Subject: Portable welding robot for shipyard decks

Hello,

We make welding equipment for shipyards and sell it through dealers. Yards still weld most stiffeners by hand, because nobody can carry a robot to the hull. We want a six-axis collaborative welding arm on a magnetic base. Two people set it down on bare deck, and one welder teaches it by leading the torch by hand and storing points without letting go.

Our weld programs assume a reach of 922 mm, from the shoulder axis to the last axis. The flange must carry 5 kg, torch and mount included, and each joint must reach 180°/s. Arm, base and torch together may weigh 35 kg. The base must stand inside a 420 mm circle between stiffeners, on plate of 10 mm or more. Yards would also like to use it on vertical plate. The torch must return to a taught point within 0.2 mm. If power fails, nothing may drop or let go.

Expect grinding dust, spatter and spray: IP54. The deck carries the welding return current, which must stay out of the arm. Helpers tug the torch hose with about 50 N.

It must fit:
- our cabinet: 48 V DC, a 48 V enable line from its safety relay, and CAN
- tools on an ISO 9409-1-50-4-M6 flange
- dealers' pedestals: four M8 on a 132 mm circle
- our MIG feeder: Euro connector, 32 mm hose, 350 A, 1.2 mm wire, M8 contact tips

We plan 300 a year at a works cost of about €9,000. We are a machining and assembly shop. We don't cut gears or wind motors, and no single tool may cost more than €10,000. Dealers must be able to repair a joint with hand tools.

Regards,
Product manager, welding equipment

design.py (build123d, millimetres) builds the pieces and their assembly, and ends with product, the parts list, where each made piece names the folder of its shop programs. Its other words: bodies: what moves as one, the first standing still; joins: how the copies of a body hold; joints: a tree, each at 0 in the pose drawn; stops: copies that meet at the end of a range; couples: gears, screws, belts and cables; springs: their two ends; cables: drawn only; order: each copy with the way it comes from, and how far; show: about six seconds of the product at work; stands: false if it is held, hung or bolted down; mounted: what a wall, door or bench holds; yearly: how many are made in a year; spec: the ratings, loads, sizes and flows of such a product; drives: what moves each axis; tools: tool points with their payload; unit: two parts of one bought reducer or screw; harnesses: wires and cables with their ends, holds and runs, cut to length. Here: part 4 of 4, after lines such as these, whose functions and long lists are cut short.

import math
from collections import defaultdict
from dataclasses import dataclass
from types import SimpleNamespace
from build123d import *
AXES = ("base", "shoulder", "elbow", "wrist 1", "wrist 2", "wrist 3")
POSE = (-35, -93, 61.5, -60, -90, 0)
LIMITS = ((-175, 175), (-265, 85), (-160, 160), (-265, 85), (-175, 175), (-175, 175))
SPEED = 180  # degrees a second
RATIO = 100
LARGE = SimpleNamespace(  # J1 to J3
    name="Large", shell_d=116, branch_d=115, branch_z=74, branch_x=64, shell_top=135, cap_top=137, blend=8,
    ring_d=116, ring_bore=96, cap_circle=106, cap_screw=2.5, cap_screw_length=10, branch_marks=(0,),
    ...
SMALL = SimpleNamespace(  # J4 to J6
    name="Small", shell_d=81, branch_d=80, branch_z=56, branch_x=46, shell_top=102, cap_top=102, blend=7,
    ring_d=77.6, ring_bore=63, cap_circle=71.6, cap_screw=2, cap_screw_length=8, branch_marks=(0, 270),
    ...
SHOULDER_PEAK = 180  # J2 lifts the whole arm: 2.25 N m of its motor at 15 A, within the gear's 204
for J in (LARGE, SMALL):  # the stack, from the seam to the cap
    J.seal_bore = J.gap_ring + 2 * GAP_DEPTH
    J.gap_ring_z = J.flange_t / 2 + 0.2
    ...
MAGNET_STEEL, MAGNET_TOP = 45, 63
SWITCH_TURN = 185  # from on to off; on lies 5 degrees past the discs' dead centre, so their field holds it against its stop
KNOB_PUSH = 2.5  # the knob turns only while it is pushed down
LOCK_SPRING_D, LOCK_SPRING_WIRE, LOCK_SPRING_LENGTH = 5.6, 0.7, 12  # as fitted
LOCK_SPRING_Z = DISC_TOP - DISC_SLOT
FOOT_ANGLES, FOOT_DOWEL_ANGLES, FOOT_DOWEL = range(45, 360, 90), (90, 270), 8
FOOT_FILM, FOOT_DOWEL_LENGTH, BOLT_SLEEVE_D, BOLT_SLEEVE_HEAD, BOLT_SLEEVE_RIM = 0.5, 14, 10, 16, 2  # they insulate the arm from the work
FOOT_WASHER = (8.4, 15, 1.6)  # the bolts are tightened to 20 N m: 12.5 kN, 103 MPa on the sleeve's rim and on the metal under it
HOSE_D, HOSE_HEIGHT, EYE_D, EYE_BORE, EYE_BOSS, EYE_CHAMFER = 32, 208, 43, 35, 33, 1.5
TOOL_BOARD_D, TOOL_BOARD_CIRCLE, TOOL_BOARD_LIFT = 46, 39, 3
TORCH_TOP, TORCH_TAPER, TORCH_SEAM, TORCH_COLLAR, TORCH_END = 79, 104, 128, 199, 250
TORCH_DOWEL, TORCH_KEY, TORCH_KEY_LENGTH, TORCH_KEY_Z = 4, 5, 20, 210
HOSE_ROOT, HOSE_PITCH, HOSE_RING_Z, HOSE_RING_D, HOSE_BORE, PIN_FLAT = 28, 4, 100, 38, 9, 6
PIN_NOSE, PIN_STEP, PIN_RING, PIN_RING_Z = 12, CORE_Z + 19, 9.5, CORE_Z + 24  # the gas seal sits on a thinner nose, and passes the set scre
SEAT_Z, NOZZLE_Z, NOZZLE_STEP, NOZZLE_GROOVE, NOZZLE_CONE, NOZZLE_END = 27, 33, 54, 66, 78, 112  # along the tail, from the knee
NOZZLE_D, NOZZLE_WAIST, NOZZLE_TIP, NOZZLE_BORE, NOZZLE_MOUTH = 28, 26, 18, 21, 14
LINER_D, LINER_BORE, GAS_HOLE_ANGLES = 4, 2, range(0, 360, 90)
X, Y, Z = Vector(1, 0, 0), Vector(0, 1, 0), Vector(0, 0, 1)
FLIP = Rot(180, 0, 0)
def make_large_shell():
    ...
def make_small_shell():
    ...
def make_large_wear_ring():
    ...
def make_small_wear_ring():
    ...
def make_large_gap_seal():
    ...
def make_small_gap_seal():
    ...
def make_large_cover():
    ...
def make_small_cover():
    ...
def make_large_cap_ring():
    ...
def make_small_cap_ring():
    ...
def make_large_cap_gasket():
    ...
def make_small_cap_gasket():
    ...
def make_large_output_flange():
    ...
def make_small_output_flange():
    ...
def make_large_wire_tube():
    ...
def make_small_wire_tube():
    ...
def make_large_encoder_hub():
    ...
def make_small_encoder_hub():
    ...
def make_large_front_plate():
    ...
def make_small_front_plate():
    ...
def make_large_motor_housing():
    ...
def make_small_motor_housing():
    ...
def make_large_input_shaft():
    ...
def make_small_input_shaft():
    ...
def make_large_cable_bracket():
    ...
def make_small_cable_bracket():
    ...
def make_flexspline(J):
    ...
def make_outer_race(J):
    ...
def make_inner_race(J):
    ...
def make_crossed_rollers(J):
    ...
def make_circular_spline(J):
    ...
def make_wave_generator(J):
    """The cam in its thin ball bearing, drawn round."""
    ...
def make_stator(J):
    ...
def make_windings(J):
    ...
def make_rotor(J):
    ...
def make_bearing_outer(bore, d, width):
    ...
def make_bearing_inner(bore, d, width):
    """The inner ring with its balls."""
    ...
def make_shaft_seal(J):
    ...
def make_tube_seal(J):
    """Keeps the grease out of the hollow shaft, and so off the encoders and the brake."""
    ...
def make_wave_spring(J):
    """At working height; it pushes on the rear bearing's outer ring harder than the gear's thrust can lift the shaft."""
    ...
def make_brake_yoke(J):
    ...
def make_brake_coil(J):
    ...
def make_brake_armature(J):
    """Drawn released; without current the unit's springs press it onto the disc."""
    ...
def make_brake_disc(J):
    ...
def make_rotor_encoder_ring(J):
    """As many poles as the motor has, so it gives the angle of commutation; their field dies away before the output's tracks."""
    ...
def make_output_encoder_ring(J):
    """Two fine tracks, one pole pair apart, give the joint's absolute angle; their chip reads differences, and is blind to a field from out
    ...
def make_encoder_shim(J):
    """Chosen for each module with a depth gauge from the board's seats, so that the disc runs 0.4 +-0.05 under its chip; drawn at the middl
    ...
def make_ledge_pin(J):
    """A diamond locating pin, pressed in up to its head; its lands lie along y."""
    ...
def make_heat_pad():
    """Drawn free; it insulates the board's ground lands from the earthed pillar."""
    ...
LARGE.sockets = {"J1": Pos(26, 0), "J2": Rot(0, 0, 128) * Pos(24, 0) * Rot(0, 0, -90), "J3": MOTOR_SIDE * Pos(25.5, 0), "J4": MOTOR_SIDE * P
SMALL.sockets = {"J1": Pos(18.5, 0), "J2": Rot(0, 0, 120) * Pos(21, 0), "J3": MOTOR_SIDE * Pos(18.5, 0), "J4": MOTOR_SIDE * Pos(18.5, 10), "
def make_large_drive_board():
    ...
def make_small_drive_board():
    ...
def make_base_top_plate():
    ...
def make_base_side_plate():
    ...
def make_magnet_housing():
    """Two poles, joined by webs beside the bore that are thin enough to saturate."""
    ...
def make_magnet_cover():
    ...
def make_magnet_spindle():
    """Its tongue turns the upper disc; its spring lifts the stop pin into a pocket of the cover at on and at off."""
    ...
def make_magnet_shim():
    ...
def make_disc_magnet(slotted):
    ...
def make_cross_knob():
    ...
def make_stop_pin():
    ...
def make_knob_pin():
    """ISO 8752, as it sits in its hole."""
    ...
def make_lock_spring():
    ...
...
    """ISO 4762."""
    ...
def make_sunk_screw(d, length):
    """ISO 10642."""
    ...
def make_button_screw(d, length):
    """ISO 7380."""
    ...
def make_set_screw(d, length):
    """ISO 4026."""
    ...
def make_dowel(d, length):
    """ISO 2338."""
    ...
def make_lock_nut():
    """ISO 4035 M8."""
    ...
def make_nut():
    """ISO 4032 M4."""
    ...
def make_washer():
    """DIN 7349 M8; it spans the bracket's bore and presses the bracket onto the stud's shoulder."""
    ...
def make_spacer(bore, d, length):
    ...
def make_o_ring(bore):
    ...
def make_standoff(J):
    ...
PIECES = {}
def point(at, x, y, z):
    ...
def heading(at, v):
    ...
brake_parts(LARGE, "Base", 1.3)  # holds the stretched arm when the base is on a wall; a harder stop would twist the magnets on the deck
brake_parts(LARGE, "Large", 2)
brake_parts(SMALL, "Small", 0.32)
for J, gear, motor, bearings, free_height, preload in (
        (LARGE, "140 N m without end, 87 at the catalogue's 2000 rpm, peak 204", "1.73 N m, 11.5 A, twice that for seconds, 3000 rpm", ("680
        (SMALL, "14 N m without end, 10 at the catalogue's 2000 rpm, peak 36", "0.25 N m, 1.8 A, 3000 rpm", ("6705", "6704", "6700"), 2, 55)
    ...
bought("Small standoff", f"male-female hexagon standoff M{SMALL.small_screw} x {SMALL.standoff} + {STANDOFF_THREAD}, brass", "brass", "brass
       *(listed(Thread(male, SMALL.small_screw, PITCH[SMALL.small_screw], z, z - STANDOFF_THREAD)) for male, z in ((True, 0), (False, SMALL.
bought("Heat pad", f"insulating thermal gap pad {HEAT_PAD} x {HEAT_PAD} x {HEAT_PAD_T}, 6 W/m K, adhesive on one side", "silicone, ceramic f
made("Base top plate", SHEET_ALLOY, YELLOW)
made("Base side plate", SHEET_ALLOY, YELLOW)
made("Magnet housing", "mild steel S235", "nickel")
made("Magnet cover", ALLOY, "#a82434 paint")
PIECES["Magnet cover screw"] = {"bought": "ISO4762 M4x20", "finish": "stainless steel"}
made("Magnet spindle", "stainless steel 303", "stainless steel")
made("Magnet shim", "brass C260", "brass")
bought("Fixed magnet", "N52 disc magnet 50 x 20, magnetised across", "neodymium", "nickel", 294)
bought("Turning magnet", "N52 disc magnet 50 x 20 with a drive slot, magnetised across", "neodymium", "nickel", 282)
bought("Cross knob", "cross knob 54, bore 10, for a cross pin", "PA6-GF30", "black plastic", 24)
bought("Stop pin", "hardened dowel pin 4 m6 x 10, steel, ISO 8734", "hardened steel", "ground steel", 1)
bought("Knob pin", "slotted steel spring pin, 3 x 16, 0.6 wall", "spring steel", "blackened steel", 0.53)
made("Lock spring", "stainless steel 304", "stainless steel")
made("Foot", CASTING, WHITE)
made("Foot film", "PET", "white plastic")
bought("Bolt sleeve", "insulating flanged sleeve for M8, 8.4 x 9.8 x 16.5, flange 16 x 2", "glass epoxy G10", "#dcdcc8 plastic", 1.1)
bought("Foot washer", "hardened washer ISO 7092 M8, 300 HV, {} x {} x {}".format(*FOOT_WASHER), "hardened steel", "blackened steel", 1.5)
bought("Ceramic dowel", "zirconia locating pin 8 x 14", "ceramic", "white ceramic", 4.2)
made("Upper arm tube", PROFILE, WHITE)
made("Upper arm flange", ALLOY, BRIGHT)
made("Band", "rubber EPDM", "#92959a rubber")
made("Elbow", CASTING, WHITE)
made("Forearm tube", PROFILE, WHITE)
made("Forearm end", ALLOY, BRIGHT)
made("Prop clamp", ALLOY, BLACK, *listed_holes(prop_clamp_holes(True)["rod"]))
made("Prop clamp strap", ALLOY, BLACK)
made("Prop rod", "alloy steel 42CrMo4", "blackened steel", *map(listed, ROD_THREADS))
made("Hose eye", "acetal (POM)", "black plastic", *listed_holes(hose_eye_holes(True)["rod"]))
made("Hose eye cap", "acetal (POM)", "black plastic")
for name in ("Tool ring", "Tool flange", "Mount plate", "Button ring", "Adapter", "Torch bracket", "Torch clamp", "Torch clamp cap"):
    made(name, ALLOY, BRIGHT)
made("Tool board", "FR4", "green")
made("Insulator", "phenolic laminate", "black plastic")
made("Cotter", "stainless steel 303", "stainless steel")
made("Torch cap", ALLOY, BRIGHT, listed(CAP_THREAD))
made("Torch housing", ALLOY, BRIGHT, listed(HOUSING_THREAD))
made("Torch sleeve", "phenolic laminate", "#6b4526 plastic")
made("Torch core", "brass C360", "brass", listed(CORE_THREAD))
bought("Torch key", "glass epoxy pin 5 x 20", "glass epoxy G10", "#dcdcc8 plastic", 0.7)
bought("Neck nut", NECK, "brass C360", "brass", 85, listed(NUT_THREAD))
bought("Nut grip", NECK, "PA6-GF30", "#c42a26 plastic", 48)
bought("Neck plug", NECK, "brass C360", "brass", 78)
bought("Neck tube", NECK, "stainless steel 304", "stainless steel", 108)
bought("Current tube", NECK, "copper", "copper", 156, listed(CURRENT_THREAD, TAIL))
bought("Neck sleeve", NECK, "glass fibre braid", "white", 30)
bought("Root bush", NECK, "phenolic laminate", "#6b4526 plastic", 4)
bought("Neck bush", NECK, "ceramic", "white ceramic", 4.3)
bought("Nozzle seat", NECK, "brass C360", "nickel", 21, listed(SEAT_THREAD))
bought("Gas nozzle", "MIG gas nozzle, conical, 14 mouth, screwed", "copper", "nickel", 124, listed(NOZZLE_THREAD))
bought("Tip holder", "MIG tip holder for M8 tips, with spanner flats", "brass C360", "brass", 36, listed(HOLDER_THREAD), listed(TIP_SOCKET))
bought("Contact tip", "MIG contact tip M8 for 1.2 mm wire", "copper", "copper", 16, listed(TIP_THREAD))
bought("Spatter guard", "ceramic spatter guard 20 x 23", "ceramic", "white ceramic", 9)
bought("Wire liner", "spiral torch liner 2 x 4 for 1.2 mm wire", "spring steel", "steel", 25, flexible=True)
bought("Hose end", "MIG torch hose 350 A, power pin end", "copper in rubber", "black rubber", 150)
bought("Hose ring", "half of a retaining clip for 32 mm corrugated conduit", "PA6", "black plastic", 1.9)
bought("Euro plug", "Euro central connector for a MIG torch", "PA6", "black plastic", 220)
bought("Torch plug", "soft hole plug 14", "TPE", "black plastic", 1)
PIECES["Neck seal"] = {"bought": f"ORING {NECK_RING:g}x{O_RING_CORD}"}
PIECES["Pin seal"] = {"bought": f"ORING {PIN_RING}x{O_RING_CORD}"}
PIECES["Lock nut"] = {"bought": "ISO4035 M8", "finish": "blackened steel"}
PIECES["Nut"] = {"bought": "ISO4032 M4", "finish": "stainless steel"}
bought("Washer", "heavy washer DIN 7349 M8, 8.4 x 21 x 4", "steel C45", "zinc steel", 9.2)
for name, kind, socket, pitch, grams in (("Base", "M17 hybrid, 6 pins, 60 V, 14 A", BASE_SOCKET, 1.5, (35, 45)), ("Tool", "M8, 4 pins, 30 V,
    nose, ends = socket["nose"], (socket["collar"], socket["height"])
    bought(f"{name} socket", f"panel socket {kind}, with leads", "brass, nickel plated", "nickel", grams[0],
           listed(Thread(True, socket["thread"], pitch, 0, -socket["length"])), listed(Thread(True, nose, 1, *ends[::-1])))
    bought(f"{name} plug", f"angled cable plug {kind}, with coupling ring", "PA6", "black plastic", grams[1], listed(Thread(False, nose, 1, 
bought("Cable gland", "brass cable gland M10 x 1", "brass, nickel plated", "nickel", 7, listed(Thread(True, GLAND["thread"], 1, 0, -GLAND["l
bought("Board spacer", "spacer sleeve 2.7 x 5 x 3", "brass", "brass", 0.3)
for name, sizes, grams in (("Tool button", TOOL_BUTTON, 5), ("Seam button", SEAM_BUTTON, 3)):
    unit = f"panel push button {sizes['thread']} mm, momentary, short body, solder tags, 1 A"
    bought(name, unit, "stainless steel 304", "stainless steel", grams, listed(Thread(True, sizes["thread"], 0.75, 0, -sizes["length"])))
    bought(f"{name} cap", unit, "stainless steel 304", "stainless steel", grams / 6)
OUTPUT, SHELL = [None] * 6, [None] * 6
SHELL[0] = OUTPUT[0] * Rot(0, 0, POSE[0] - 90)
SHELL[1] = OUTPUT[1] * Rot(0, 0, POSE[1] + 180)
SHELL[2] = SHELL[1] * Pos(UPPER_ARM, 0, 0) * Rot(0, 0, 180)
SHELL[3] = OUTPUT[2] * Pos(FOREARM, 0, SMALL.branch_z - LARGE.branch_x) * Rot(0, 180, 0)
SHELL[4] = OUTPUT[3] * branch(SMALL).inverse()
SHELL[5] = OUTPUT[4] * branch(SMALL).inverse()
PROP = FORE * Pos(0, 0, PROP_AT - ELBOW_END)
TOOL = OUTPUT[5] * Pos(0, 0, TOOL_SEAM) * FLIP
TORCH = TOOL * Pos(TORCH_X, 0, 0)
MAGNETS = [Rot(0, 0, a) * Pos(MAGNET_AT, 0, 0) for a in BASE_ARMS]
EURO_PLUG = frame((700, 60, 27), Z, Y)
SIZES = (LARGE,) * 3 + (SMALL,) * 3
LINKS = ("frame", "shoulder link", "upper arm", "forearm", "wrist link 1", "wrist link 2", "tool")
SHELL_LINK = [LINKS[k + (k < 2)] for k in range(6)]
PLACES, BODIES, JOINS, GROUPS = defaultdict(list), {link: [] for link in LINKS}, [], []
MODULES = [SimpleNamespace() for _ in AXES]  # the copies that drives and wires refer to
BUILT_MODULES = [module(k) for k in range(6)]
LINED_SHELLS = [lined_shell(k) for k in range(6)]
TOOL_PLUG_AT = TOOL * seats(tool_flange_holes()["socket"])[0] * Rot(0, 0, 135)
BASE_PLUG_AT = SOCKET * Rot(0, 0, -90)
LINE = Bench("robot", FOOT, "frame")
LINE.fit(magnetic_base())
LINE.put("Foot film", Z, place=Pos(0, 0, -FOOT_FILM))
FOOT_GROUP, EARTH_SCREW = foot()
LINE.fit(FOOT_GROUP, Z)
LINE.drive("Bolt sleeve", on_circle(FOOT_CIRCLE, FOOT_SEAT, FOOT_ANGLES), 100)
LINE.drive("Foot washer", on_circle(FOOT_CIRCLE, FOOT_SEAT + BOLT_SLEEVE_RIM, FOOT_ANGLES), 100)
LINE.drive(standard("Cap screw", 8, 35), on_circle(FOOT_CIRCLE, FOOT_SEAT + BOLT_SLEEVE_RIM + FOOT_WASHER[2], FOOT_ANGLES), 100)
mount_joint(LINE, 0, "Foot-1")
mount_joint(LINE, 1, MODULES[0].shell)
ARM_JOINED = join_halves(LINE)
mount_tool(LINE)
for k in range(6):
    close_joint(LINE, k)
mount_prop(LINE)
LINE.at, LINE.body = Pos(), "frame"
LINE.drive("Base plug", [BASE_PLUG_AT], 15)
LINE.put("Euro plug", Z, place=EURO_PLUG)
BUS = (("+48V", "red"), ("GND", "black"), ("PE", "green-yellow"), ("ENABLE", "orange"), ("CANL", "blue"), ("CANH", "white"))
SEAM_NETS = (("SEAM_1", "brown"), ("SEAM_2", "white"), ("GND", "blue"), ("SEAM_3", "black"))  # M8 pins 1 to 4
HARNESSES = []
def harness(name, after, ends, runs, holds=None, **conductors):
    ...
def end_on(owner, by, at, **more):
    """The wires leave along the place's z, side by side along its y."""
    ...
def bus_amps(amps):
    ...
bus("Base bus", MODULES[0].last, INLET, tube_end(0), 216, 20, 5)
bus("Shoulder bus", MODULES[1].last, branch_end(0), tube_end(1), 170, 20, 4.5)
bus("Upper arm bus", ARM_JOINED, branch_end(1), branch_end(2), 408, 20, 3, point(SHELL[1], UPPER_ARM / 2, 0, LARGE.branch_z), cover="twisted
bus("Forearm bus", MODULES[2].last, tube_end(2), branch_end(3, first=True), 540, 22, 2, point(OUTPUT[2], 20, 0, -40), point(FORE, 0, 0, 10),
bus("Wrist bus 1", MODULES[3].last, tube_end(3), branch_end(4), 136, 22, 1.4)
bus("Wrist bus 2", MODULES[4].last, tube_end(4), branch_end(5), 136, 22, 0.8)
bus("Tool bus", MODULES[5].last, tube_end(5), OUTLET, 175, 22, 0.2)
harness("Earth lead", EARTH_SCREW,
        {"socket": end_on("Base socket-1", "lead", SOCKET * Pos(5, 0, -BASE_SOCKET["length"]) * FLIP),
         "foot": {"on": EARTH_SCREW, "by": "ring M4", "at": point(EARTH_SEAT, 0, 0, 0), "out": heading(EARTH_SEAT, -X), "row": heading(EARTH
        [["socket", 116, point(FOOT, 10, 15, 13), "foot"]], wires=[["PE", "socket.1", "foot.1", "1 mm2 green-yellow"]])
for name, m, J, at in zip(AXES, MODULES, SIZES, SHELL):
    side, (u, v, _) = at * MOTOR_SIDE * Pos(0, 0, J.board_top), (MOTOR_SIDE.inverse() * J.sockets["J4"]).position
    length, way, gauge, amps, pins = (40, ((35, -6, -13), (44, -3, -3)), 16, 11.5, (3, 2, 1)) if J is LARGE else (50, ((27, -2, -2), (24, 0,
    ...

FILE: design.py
def flange_lead(name, owner, by, sizes, ref, nets, length):
    piece, number = owner.split("-")
    at = PLACES[piece][int(number) - 1] * Pos(0, 0, -sizes["length"]) * FLIP
    harness(name, "Tool socket-1", {"wall": end_on(owner, by, at, pitch=6 / len(nets)), "board": {"board": "Tool board-1", "ref": ref, "keyed": "each lead reaches only its own socket"}},
            [["wall", length, point(at, 3, 0, 6), point(at, 11, 0, 10), "board"]],
            wires=[[net, f"wall.{pin}", f"board.{pin}", f"AWG26 PTFE {colour}", 0.01] for pin, (net, colour) in enumerate(nets, 1)])


flange_lead("Free-drive button", "Tool button-1", "solder", TOOL_BUTTON, "J2", (("FREE_DRIVE", "white"), ("GND", "black")), 28)
flange_lead("Point button", "Tool button-2", "solder", TOOL_BUTTON, "J3", (("POINT", "grey"), ("GND", "black")), 25)
flange_lead("Tool socket leads", "Tool socket-1", "lead", TOOL_SOCKET, "J4", SEAM_NETS, 28)

GLAND_AT, SIDEWAYS = PLACES["Cable gland"][0], Rot(0, 90, 0)
INLINE = GLAND_AT * Pos(0, 0, -27)  # a plug pair inside the ring, so that the outside lead is changed without soldering
harness("Seam button lead", "Cable gland-1",
        {"plug": end_on("Tool socket-1", "M8 4", TOOL_PLUG_AT * Pos(TOOL_PLUG["arm"], 0, TOOL_PLUG["knee"]) * SIDEWAYS, drawn="Tool plug-1", after="Tool plug-1"),
         "inline": {"by": "PicoBlade 4", "at": point(INLINE, 0, 0, 0), "out": heading(INLINE, Z), "row": heading(INLINE, X), "body": "tool", "mates": "Seam button tails.inline", "fitted_in_place": True}},
        [["plug", 140, point(TOOL_PLUG_AT, 50, 4, 24), point(GLAND_AT, -8, 24, 52), point(GLAND_AT, 0, 2, 36), "gland", 27, "inline"]],
        {"gland": {"by": "Cable gland-1", "at": point(GLAND_AT, 0, 0, 2), "along": heading(GLAND_AT, Z)}},
        cables=[{"kind": "4x0.14 cable", "d": GLAND["bore"], "from": "plug", "to": "inline", "cores": [[net, str(pin), str(pin), colour, 0.01] for pin, (net, colour) in enumerate(SEAM_NETS, 1)]}])
harness("Seam button tails", "Cable gland-1",
        {"inline": {"by": "PicoBlade 4", "at": point(INLINE, 0, 0, 0), "out": heading(INLINE, -Z), "row": heading(INLINE, X), "body": "tool", "mates": "Seam button lead.inline"},
         **{f"b{n}": end_on(f"Seam button-{n}", "solder", at * Pos(0, 0, -SEAM_BUTTON["length"]) * FLIP, pitch=4) for n, at in enumerate(PLACES["Seam button"], 1)}},
        [["inline", 17, "fork"], *(["fork", length, f"b{n}"] for n, length in enumerate((30, 30, 40), 1))],
        {"fork": {"at": point(INLINE, 0, 0, -18), "along": heading(INLINE, -Z), "body": "tool"}},
        wires=[*([net, f"inline.{pin}", f"b{net[-1]}.1", f"AWG26 PTFE {colour}", 0.01] for pin, (net, colour) in enumerate(SEAM_NETS, 1) if net != "GND"),
               *(["GND", a, b, "AWG26 PTFE blue", 0.01] for a, b in (("inline.3", "b1.2"), ("b1.2", "b2.2"), ("b2.2", "b3.2")))])

harness("Robot cable", "Base plug-1",
        {"plug": end_on("Base socket-1", "M17 6", BASE_PLUG_AT * Pos(BASE_PLUG["arm"], 0, BASE_PLUG["knee"]) * SIDEWAYS, drawn="Base plug-1"),
         "cabinet": {"by": "open", "at": [800, -100, 5], "out": [-1, 0, 0]}},
        [["plug", 740, [200, -55, 55], [330, -95, 8], "cabinet"]],
        cables=[{"kind": "6x1.0 screened cable", "d": 9, "from": "plug", "to": "cabinet",
                 "cores": [[net, str(pin), str(pin), colour, load] for pin, ((net, colour), load) in enumerate(zip(BUS, bus_amps(5)), 1)]}])

HOSE = [["tool", point(TORCH, 0, 0, TORCH_TOP), heading(TORCH, -Z)], ["tool", point(TORCH, 24, 0, -50), heading(TORCH, (0.2, 0, -1))],
        ["wrist link 2", [-584, -102, 900], [0, 0, 1]], ["wrist link 1", [-490, -100, 1015], [1, 0.1, 0.2]], ["forearm", [-264, -45, 994], [1, 0.2, -0.25]],
        ["forearm", point(PROP, 0, HOSE_HEIGHT, 0), heading(PROP, -Z)], ["upper arm", [288, -130, 809], [1, -0.5, -0.25]],
        ["frame", [560, -243, 728], [1, -0.33, -0.42]], ["frame", [700, -280, 480], [0, 0, -1]], ["frame", point(EURO_PLUG, 0, 0, 0), heading(EURO_PLUG, Z)]]

SENSE = (1, 1, 1, -1, -1, -1)  # each axis along its shell's z
JOINTS = [{"name": name, "type": "hinge", "on": LINKS[k], "moves": LINKS[k + 1], "at": point(SHELL[k], 0, 0, 0), "axis": heading(SHELL[k], Z * SENSE[k]),
           "range": [limit - POSE[k] for limit in LIMITS[k]]} for k, name in enumerate(AXES)]
JOINTS += [{"name": f"{name} rotor", "type": "hinge", "on": SHELL_LINK[k], "moves": f"{name} rotor", "at": point(SHELL[k], 0, 0, SIZES[k].stack_z), "axis": heading(SHELL[k], Z)}
           for k, name in enumerate(AXES)]
STOPS, SPRINGS = [], []
for n, at in enumerate(MAGNETS, 1):
    JOINTS += [{"name": f"magnet switch {n}", "type": "hinge", "on": "frame", "moves": f"magnet rotor {n}", "at": point(at, 0, 0, MAGNET_TOP), "axis": [0, 0, 1], "range": [0, SWITCH_TURN],
                "after": {f"magnet lock {n}": KNOB_PUSH}, "holds_by": [f"Stop pin-{n}", f"Magnet cover-{n}"]},
               {"name": f"magnet lock {n}", "type": "slide", "on": f"magnet rotor {n}", "moves": f"magnet knob {n}", "at": point(at, 0, 0, MAGNET_TOP), "axis": [0, 0, -1], "range": [0, KNOB_PUSH]}]
    STOPS += [*({"joint": f"magnet switch {n}", "at": end, "between": [f"Stop pin-{n}", f"Magnet cover-{n}"]} for end in (0, SWITCH_TURN)),
              *({"joint": f"magnet lock {n}", "at": end, "between": [f"Magnet spindle-{n}", f"{stop}-{n}"]} for end, stop in ((0, "Magnet cover"), (KNOB_PUSH, "Turning magnet")))]
    SPRINGS.append({"copy": f"Lock spring-{n}", "from": [f"magnet rotor {n}", point(at, 0, 0, LOCK_SPRING_Z)], "to": [f"magnet knob {n}", point(at, 0, 0, LOCK_SPRING_Z + LOCK_SPRING_LENGTH)]})

SEAM = ((45.8, 12.9, 21.6, -32.7, -19.5, 44.1), (31.1, -4.5, 40.7, -39.6, -18.9, 28.6), (8.1, -18.1, 52.4, -44.9, -15.5, 4.8),
        (-21.1, -22.7, 56.6, -50.4, -7.7, -24), (-45.1, -15.2, 52.5, -55.3, 0.1, -46.8))
HOVER = (-132, 0, 10, -10, 0, 0)
SHOW = [(SEAM[0], 1), *((angles, 0.6) for angles in SEAM[1:]), (HOVER, 1.2), ((HOVER[0], *SEAM[2][1:]), 0.6), (HOVER, 0.5), ((0,) * 6, 1.2)]


def copies(piece, shape):
    return [at * shape for at in PLACES[piece]]


if __name__ == "__main__":
    assembly = Compound(children=[
        *copies("Large shell", make_large_shell()),  # Large shell
        *copies("Large cover", make_large_cover()),  # Large cover
        *copies("Large cap ring", make_large_cap_ring()),  # Large cap ring
        *copies("Large cap gasket", make_large_cap_gasket()),  # Large cap gasket
        *copies("Large output flange", make_large_output_flange()),  # Large output flange
        *copies("Large wire tube", make_large_wire_tube()),  # Large wire tube
        *copies("Large front plate", make_large_front_plate()),  # Large front plate
        *copies("Large motor housing", make_large_motor_housing()),  # Large motor housing
        *copies("Large input shaft", make_large_input_shaft()),  # Large input shaft
        *copies("Large cable bracket", make_large_cable_bracket()),  # Large cable bracket
        *copies("Large drive board", make_large_drive_board()),  # Large drive board
        *copies("Large flexspline", make_flexspline(LARGE)),  # Large flexspline
        *copies("Large roller bearing outer ring", make_outer_race(LARGE)),  # Large roller bearing outer ring
        *copies("Large roller bearing inner ring", make_inner_race(LARGE)),  # Large roller bearing inner ring
        *copies("Large crossed rollers", make_crossed_rollers(LARGE)),  # Large crossed rollers
        *copies("Large circular spline", make_circular_spline(LARGE)),  # Large circular spline
        *copies("Large wave generator", make_wave_generator(LARGE)),  # Large wave generator
        *copies("Large stator", make_stator(LARGE)),  # Large stator
        *copies("Large windings", make_windings(LARGE)),  # Large windings
        *copies("Large rotor", make_rotor(LARGE)),  # Large rotor
        *copies("Base brake yoke", make_brake_yoke(LARGE)),  # Base brake yoke
        *copies("Base brake coil", make_brake_coil(LARGE)),  # Base brake coil
        *copies("Base brake armature", make_brake_armature(LARGE)),  # Base brake armature
        *copies("Base brake disc", make_brake_disc(LARGE)),  # Base brake disc
        *copies("Large brake yoke", make_brake_yoke(LARGE)),  # Large brake yoke
        *copies("Large brake coil", make_brake_coil(LARGE)),  # Large brake coil
        *copies("Large brake armature", make_brake_armature(LARGE)),  # Large brake armature
        *copies("Large brake disc", make_brake_disc(LARGE)),  # Large brake disc
        *copies("Large front bearing outer ring", make_bearing_outer(*LARGE.front_bearing)),  # Large front bearing outer ring
        *copies("Large front bearing inner ring", make_bearing_inner(*LARGE.front_bearing)),  # Large front bearing inner ring
        *copies("Large rear bearing outer ring", make_bearing_outer(*LARGE.rear_bearing)),  # Large rear bearing outer ring
        *copies("Large rear bearing inner ring", make_bearing_inner(*LARGE.rear_bearing)),  # Large rear bearing inner ring
        *copies("Large rotor encoder ring", make_rotor_encoder_ring(LARGE)),  # Large rotor encoder ring
        *copies("Large output encoder ring", make_output_encoder_ring(LARGE)),  # Large output encoder ring
        *copies("Large shaft seal", make_shaft_seal(LARGE)),  # Large shaft seal
        *copies("Large wave spring", make_wave_spring(LARGE)),  # Large wave spring
        *copies("Large tail bearing outer ring", make_bearing_outer(*LARGE.tail_bearing)),  # Large tail bearing outer ring
        *copies("Large tail bearing inner ring", make_bearing_inner(*LARGE.tail_bearing)),  # Large tail bearing inner ring
        *copies("Large tube seal", make_tube_seal(LARGE)),  # Large tube seal
        *copies("Large gap seal", make_large_gap_seal()),  # Large gap seal
        *copies("Large wear ring", make_large_wear_ring()),  # Large wear ring
        *copies("Large encoder hub", make_large_encoder_hub()),  # Large encoder hub
        *copies("Large encoder shim", make_encoder_shim(LARGE)),  # Large encoder shim
        *copies("Large ledge pin", make_ledge_pin(LARGE)),  # Large ledge pin
        *copies("Heat pad", make_heat_pad()),  # Heat pad
        *copies("Small shell", make_small_shell()),  # Small shell
        *copies("Small cover", make_small_cover()),  # Small cover
        *copies("Small cap ring", make_small_cap_ring()),  # Small cap ring
        *copies("Small cap gasket", make_small_cap_gasket()),  # Small cap gasket
        *copies("Small output flange", make_small_output_flange()),  # Small output flange
        *copies("Small wire tube", make_small_wire_tube()),  # Small wire tube
        *copies("Small front plate", make_small_front_plate()),  # Small front plate
        *copies("Small motor housing", make_small_motor_housing()),  # Small motor housing
        *copies("Small input shaft", make_small_input_shaft()),  # Small input shaft
        *copies("Small cable bracket", make_small_cable_bracket()),  # Small cable bracket
        *copies("Small drive board", make_small_drive_board()),  # Small drive board
        *copies("Small flexspline", make_flexspline(SMALL)),  # Small flexspline
        *copies("Small roller bearing outer ring", make_outer_race(SMALL)),  # Small roller bearing outer ring
        *copies("Small roller bearing inner ring", make_inner_race(SMALL)),  # Small roller bearing inner ring
        *copies("Small crossed rollers", make_crossed_rollers(SMALL)),  # Small crossed rollers
        *copies("Small circular spline", make_circular_spline(SMALL)),  # Small circular spline
        *copies("Small wave generator", make_wave_generator(SMALL)),  # Small wave generator
        *copies("Small stator", make_stator(SMALL)),  # Small stator
        *copies("Small windings", make_windings(SMALL)),  # Small windings
        *copies("Small rotor", make_rotor(SMALL)),  # Small rotor
        *copies("Small brake yoke", make_brake_yoke(SMALL)),  # Small brake yoke
        *copies("Small brake coil", make_brake_coil(SMALL)),  # Small brake coil
        *copies("Small brake armature", make_brake_armature(SMALL)),  # Small brake armature
        *copies("Small brake disc", make_brake_disc(SMALL)),  # Small brake disc
        *copies("Small front bearing outer ring", make_bearing_outer(*SMALL.front_bearing)),  # Small front bearing outer ring
        *copies("Small front bearing inner ring", make_bearing_inner(*SMALL.front_bearing)),  # Small front bearing inner ring
        *copies("Small rear bearing outer ring", make_bearing_outer(*SMALL.rear_bearing)),  # Small rear bearing outer ring
        *copies("Small rear bearing inner ring", make_bearing_inner(*SMALL.rear_bearing)),  # Small rear bearing inner ring
        *copies("Small rotor encoder ring", make_rotor_encoder_ring(SMALL)),  # Small rotor encoder ring
        *copies("Small output encoder ring", make_output_encoder_ring(SMALL)),  # Small output encoder ring
        *copies("Small shaft seal", make_shaft_seal(SMALL)),  # Small shaft seal
        *copies("Small wave spring", make_wave_spring(SMALL)),  # Small wave spring
        *copies("Small tail bearing outer ring", make_bearing_outer(*SMALL.tail_bearing)),  # Small tail bearing outer ring
        *copies("Small tail bearing inner ring", make_bearing_inner(*SMALL.tail_bearing)),  # Small tail bearing inner ring
        *copies("Small tube seal", make_tube_seal(SMALL)),  # Small tube seal
        *copies("Small standoff", make_standoff(SMALL)),  # Small standoff
        *copies("Small gap seal", make_small_gap_seal()),  # Small gap seal
        *copies("Small wear ring", make_small_wear_ring()),  # Small wear ring
        *copies("Small encoder hub", make_small_encoder_hub()),  # Small encoder hub
        *copies("Small encoder shim", make_encoder_shim(SMALL)),  # Small encoder shim
        *copies("Small ledge pin", make_ledge_pin(SMALL)),  # Small ledge pin
        *copies("Base top plate", make_base_top_plate()),  # Base top plate
        *copies("Base side plate", make_base_side_plate()),  # Base side plate
        *copies("Magnet housing", make_magnet_housing()),  # Magnet housing
        *copies("Magnet cover", make_magnet_cover()),  # Magnet cover
        *copies("Magnet cover screw", make_cap_screw(4, 20)),  # Magnet cover screw
        *copies("Magnet spindle", make_magnet_spindle()),  # Magnet spindle
        *copies("Magnet shim", make_magnet_shim()),  # Magnet shim
        *copies("Fixed magnet", make_disc_magnet(False)),  # Fixed magnet
        *copies("Turning magnet", make_disc_magnet(True)),  # Turning magnet
        *copies("Cross knob", make_cross_knob()),  # Cross knob
        *copies("Stop pin", make_stop_pin()),  # Stop pin
        *copies("Knob pin", make_knob_pin()),  # Knob pin
        *copies("Lock spring", make_lock_spring()),  # Lock spring
        *copies("Foot film", make_foot_film()),  # Foot film
        *copies("Bolt sleeve", make_bolt_sleeve()),  # Bolt sleeve
        *copies("Foot washer", make_spacer(*FOOT_WASHER)),  # Foot washer
        *copies("Ceramic dowel", make_dowel(FOOT_DOWEL, FOOT_DOWEL_LENGTH)),  # Ceramic dowel
        *copies("Foot", make_foot()),  # Foot
        *copies("Upper arm tube", make_upper_arm_tube()),  # Upper arm tube
        *copies("Upper arm flange", make_upper_arm_flange()),  # Upper arm flange
        *copies("Band", make_band()),  # Band
        *copies("Elbow", make_elbow()),  # Elbow
        *copies("Forearm tube", make_forearm_tube()),  # Forearm tube
        *copies("Forearm end", make_forearm_end()),  # Forearm end
        *copies("Prop clamp", make_prop_clamp()),  # Prop clamp
        *copies("Prop clamp strap", make_prop_clamp_strap()),  # Prop clamp strap
        *copies("Prop rod", make_prop_rod()),  # Prop rod
        *copies("Hose eye", make_hose_eye()),  # Hose eye
        *copies("Hose eye cap", make_hose_eye_cap()),  # Hose eye cap
        *copies("Tool ring", make_tool_ring()),  # Tool ring
        *copies("Tool flange", make_tool_flange()),  # Tool flange
        *copies("Mount plate", make_mount_plate()),  # Mount plate
        *copies("Button ring", make_button_ring()),  # Button ring
        *copies("Adapter", make_adapter()),  # Adapter
        *copies("Torch bracket", make_torch_bracket()),  # Torch bracket
        *copies("Torch clamp", make_torch_clamp()),  # Torch clamp
        *copies("Torch clamp cap", make_torch_clamp_cap()),  # Torch clamp cap
        *copies("Tool board", make_tool_board()),  # Tool board
        *copies("Insulator", make_insulator()),  # Insulator
        *copies("Cotter", make_cotter()),  # Cotter
        *copies("Torch cap", make_torch_cap()),  # Torch cap
        *copies("Torch housing", make_torch_housing()),  # Torch housing
        *copies("Torch sleeve", make_torch_sleeve()),  # Torch sleeve
        *copies("Torch core", make_torch_core()),  # Torch core
        *copies("Torch key", make_dowel(TORCH_KEY, TORCH_KEY_LENGTH)),  # Torch key
        *copies("Neck nut", make_neck_nut()),  # Neck nut
        *copies("Nut grip", make_nut_grip()),  # Nut grip
        *copies("Neck plug", make_neck_plug()),  # Neck plug
        *copies("Neck tube", make_neck_tube()),  # Neck tube
        *copies("Current tube", make_current_tube()),  # Current tube
        *copies("Neck sleeve", make_neck_sleeve()),  # Neck sleeve
        *copies("Root bush", make_root_bush()),  # Root bush
        *copies("Neck bush", make_neck_bush()),  # Neck bush
        *copies("Nozzle seat", make_nozzle_seat()),  # Nozzle seat
        *copies("Gas nozzle", make_gas_nozzle()),  # Gas nozzle
        *copies("Tip holder", make_tip_holder()),  # Tip holder
        *copies("Contact tip", make_contact_tip()),  # Contact tip
        *copies("Spatter guard", make_spatter_guard()),  # Spatter guard
        *copies("Wire liner", make_wire_liner()),  # Wire liner
        *copies("Hose end", make_hose_end()),  # Hose end
        *copies("Hose ring", make_hose_ring()),  # Hose ring
        *copies("Euro plug", make_euro_plug()),  # Euro plug
        *copies("Torch plug", make_torch_plug()),  # Torch plug
        *copies("Neck seal", make_o_ring(NECK_RING)),  # Neck seal
        *copies("Pin seal", make_o_ring(PIN_RING)),  # Pin seal
        *copies("Lock nut", make_lock_nut()),  # Lock nut
        *copies("Nut", make_nut()),  # Nut
        *copies("Washer", make_washer()),  # Washer
        *copies("Base socket", make_fitting(**BASE_SOCKET)),  # Base socket
        *copies("Base plug", make_angled_plug(**BASE_PLUG)),  # Base plug
        *copies("Tool socket", make_fitting(**TOOL_SOCKET)),  # Tool socket
        *copies("Tool plug", make_angled_plug(**TOOL_PLUG)),  # Tool plug
        *copies("Cable gland", make_fitting(**GLAND)),  # Cable gland
        *copies("Board spacer", make_spacer(2.7, 5, TOOL_BOARD_LIFT)),  # Board spacer
        *copies("Tool button", make_button_body(**TOOL_BUTTON)),  # Tool button
        *copies("Tool button cap", make_button_cap(TOOL_BUTTON["thread"])),  # Tool button cap
        *copies("Seam button", make_button_body(**SEAM_BUTTON)),  # Seam button
        *copies("Seam button cap", make_button_cap(SEAM_BUTTON["thread"])),  # Seam button cap
        *copies("Button screw M2.5x6", make_button_screw(2.5, 6)),  # Button screw M2.5x6
        *copies("Button screw M2.5x12", make_button_screw(2.5, 12)),  # Button screw M2.5x12
        *copies("Button screw M3x6", make_button_screw(3, 6)),  # Button screw M3x6
        *copies("Button screw M3x12", make_button_screw(3, 12)),  # Button screw M3x12
        *copies("Button screw M4x10", make_button_screw(4, 10)),  # Button screw M4x10
        *copies("Button screw M4x16", make_button_screw(4, 16)),  # Button screw M4x16
        *copies("Button screw M4x20", make_button_screw(4, 20)),  # Button screw M4x20
        *copies("Button screw M6x12", make_button_screw(6, 12)),  # Button screw M6x12
        *copies("Button screw M6x25", make_button_screw(6, 25)),  # Button screw M6x25
        *copies("Cap screw M2x12", make_cap_screw(2, 12)),  # Cap screw M2x12
        *copies("Cap screw M2.5x8", make_cap_screw(2.5, 8)),  # Cap screw M2.5x8
        *copies("Cap screw M3x10", make_cap_screw(3, 10)),  # Cap screw M3x10
        *copies("Cap screw M3x12", make_cap_screw(3, 12)),  # Cap screw M3x12
        *copies("Cap screw M3x16", make_cap_screw(3, 16)),  # Cap screw M3x16
        *copies("Cap screw M3x25", make_cap_screw(3, 25)),  # Cap screw M3x25
        *copies("Cap screw M4x8", make_cap_screw(4, 8)),  # Cap screw M4x8
        *copies("Cap screw M4x12", make_cap_screw(4, 12)),  # Cap screw M4x12
        *copies("Cap screw M4x16", make_cap_screw(4, 16)),  # Cap screw M4x16
        *copies("Cap screw M4x20", make_cap_screw(4, 20)),  # Cap screw M4x20
        *copies("Cap screw M4x35", make_cap_screw(4, 35)),  # Cap screw M4x35
        *copies("Cap screw M5x16", make_cap_screw(5, 16)),  # Cap screw M5x16
        *copies("Cap screw M6x16", make_cap_screw(6, 16)),  # Cap screw M6x16
        *copies("Cap screw M8x16", make_cap_screw(8, 16)),  # Cap screw M8x16
        *copies("Cap screw M8x35", make_cap_screw(8, 35)),  # Cap screw M8x35
        *copies("Dowel 3x8", make_dowel(3, 8)),  # Dowel 3x8
        *copies("Dowel 4x10", make_dowel(4, 10)),  # Dowel 4x10
        *copies("Dowel 6x12", make_dowel(6, 12)),  # Dowel 6x12
        *copies("Set screw M5x10", make_set_screw(5, 10)),  # Set screw M5x10
        *copies("Set screw M6x6", make_set_screw(6, 6)),  # Set screw M6x6
        *copies("Sunk screw M2x8", make_sunk_screw(2, 8)),  # Sunk screw M2x8
        *copies("Sunk screw M2.5x8", make_sunk_screw(2.5, 8)),  # Sunk screw M2.5x8
        *copies("Sunk screw M2.5x10", make_sunk_screw(2.5, 10)),  # Sunk screw M2.5x10
        *copies("Sunk screw M3x8", make_sunk_screw(3, 8)),  # Sunk screw M3x8
        *copies("Sunk screw M3x10", make_sunk_screw(3, 10)),  # Sunk screw M3x10
        *copies("Sunk screw M3x12", make_sunk_screw(3, 12)),  # Sunk screw M3x12
    ])

product = {
    "name": "Portable six-axis welding cobot on a magnetic base",
    "yearly": 300,
    "pieces": PIECES,
    "bodies": BODIES,
    "joins": JOINS,
    "joints": JOINTS,
    "stops": STOPS,
    "springs": SPRINGS,
    "couples": [{"follows": f"{name} rotor", "drive": name, "ratio": RATIO * SENSE[k] * (1 if k < 2 else -1), "between": [m.cam, m.flexspline], "unit": True}
                for k, (name, m) in enumerate(zip(AXES, MODULES))],
    "drives": [{"joint": name, "by": [m.stator, m.rotor], "rated": J.rated, "peak": SHOULDER_PEAK if name == "shoulder" else J.peak, "speed": SPEED, "brake": True}
               for name, m, J in zip(AXES, MODULES, SIZES)],
    # The 5 kg are all that the flange carries: torch and mount take 3.1 of them. That asks at most 123 N m of J2, 14.8 of J4 and 11.6 of J5
    # Counted on top of the torch they ask 152, 19.1 and 14.6 N m: over the rated torques and under the peaks, so only in passing
    "tools": [{"on": "Tool flange-1", "at": point(TOOL, 0, 0, 0), "payload_kg": 5}],

    # Supply rails
    #   +48V    from the cabinet's 48 V supply through a contactor and a 6 A breaker; 5 A without end, 20 A for a second. Robot cable, base socket, bus (J1, J2 of each drive board)
    #           F1 of the elbow's board, 3 A slow, guards the thinner wires and plugs of the wrist. What the motors give back in braking goes to the chopper in the cabinet
    #   ENABLE  48 V, 0.8 A, from the cabinet's safety relay, fused there at 1 A, by the same way
    #   +12V    gate supply, 0.1 A, from ENABLE through a damping resistor by U5 of each drive board, which runs only while +48V is there too
    #   +5V     0.2 A, from +48V by U4 of each drive board, for the output encoder and the regulator U8
    #   +3V3    logic, from U8; on the tool board from its own converter
    #   PE      from the base socket to a screw in the foot, and along the bus to a mounting pad of each board, and so to each link. The magnetic base is at the work's potential, insulated from the foot
    # Stop, category 1, in two channels: the drives brake under power, then the cabinet opens both +48V and ENABLE. Either alone takes the torque off and closes the brakes,
    #   and a short between them leaves both dead. At each start the cabinet closes one at a time, and so finds such a short or a welded contact
    # On the magnetic base the controller holds J1 to 60 N m, in powered stops too: the ground poles resist 140 N m of twist by friction
    #   Where the arm's weight asks more of J1, on a wall, the drive trips and the brake holds the arm
    # Each of the six joints
    #   motor     DRV8300 and six BSC040N10NS5 (large) or CSD19537Q3 (small), three Kelvin shunts with INA185; J3, "Motor leads"; 11.5 or 1.5 A at rated torque, up to 15 or 2.9 A for seconds
    #   trips     each transistor has its own line from the controller: overcurrent, heat, a lost encoder or a reset opens all six and lets the brake close
    #   heat      a thermistor in the winding (J5, "Thermistor leads") and one under the transistors; a large board's planes give their heat through six pads to the motor housing's pillars
    #   brake     spring-applied, opened by Q7 from ENABLE; J4, "Brake leads"
    #   encoders  under the board, an MA702 over the rotor's ring and an iC-MU over the output's nonius disc, on the controller's SPI; no leads
    #   commands  CAN along the bus, timed by a crystal on each board, ended on the tool board
    # Tool board
    #   free-drive and point buttons: J2, J3; three seam buttons in the button ring: "Seam button tails", "Seam button lead", M8 tool socket, J4
    # Welding current, gas and wire come through the torch hose, insulated from the arm. There is no fan.
    "harnesses": HARNESSES,
    "cables": [{"d": HOSE_D, "finish": "black rubber", "through": HOSE}],
    "order": GROUPS + LINE.steps,
    "show": [{"move": dict(zip(AXES, angles)), "seconds": seconds, "steady": angles in SEAM[1:]} for angles, seconds in SHOW],
    "stands": False,  # with the arm reaching out, it stands only while its magnets are on
    "mounted": [f"Magnet housing-{n}" for n in (1, 2, 3)],  # not bolted: switched on, each grips the steel deck with 1.7 kN
    "spec": {"grams": 30500,
             "volts": 48, "ip": 54, "mates": [["Tool flange-1", "PCD 50"], ["Foot-1", "PCD 132"]],
             "flows": [{"of": "shielding gas", "bar": 0.2, "in": point(TORCH, (HOSE_BORE + LINER_D) / 4, 0, TORCH_TOP + 2), "out": point(TORCH * TAIL, NOZZLE_MOUTH / 2 - 2, 0, NOZZLE_END - 2)}]},
}
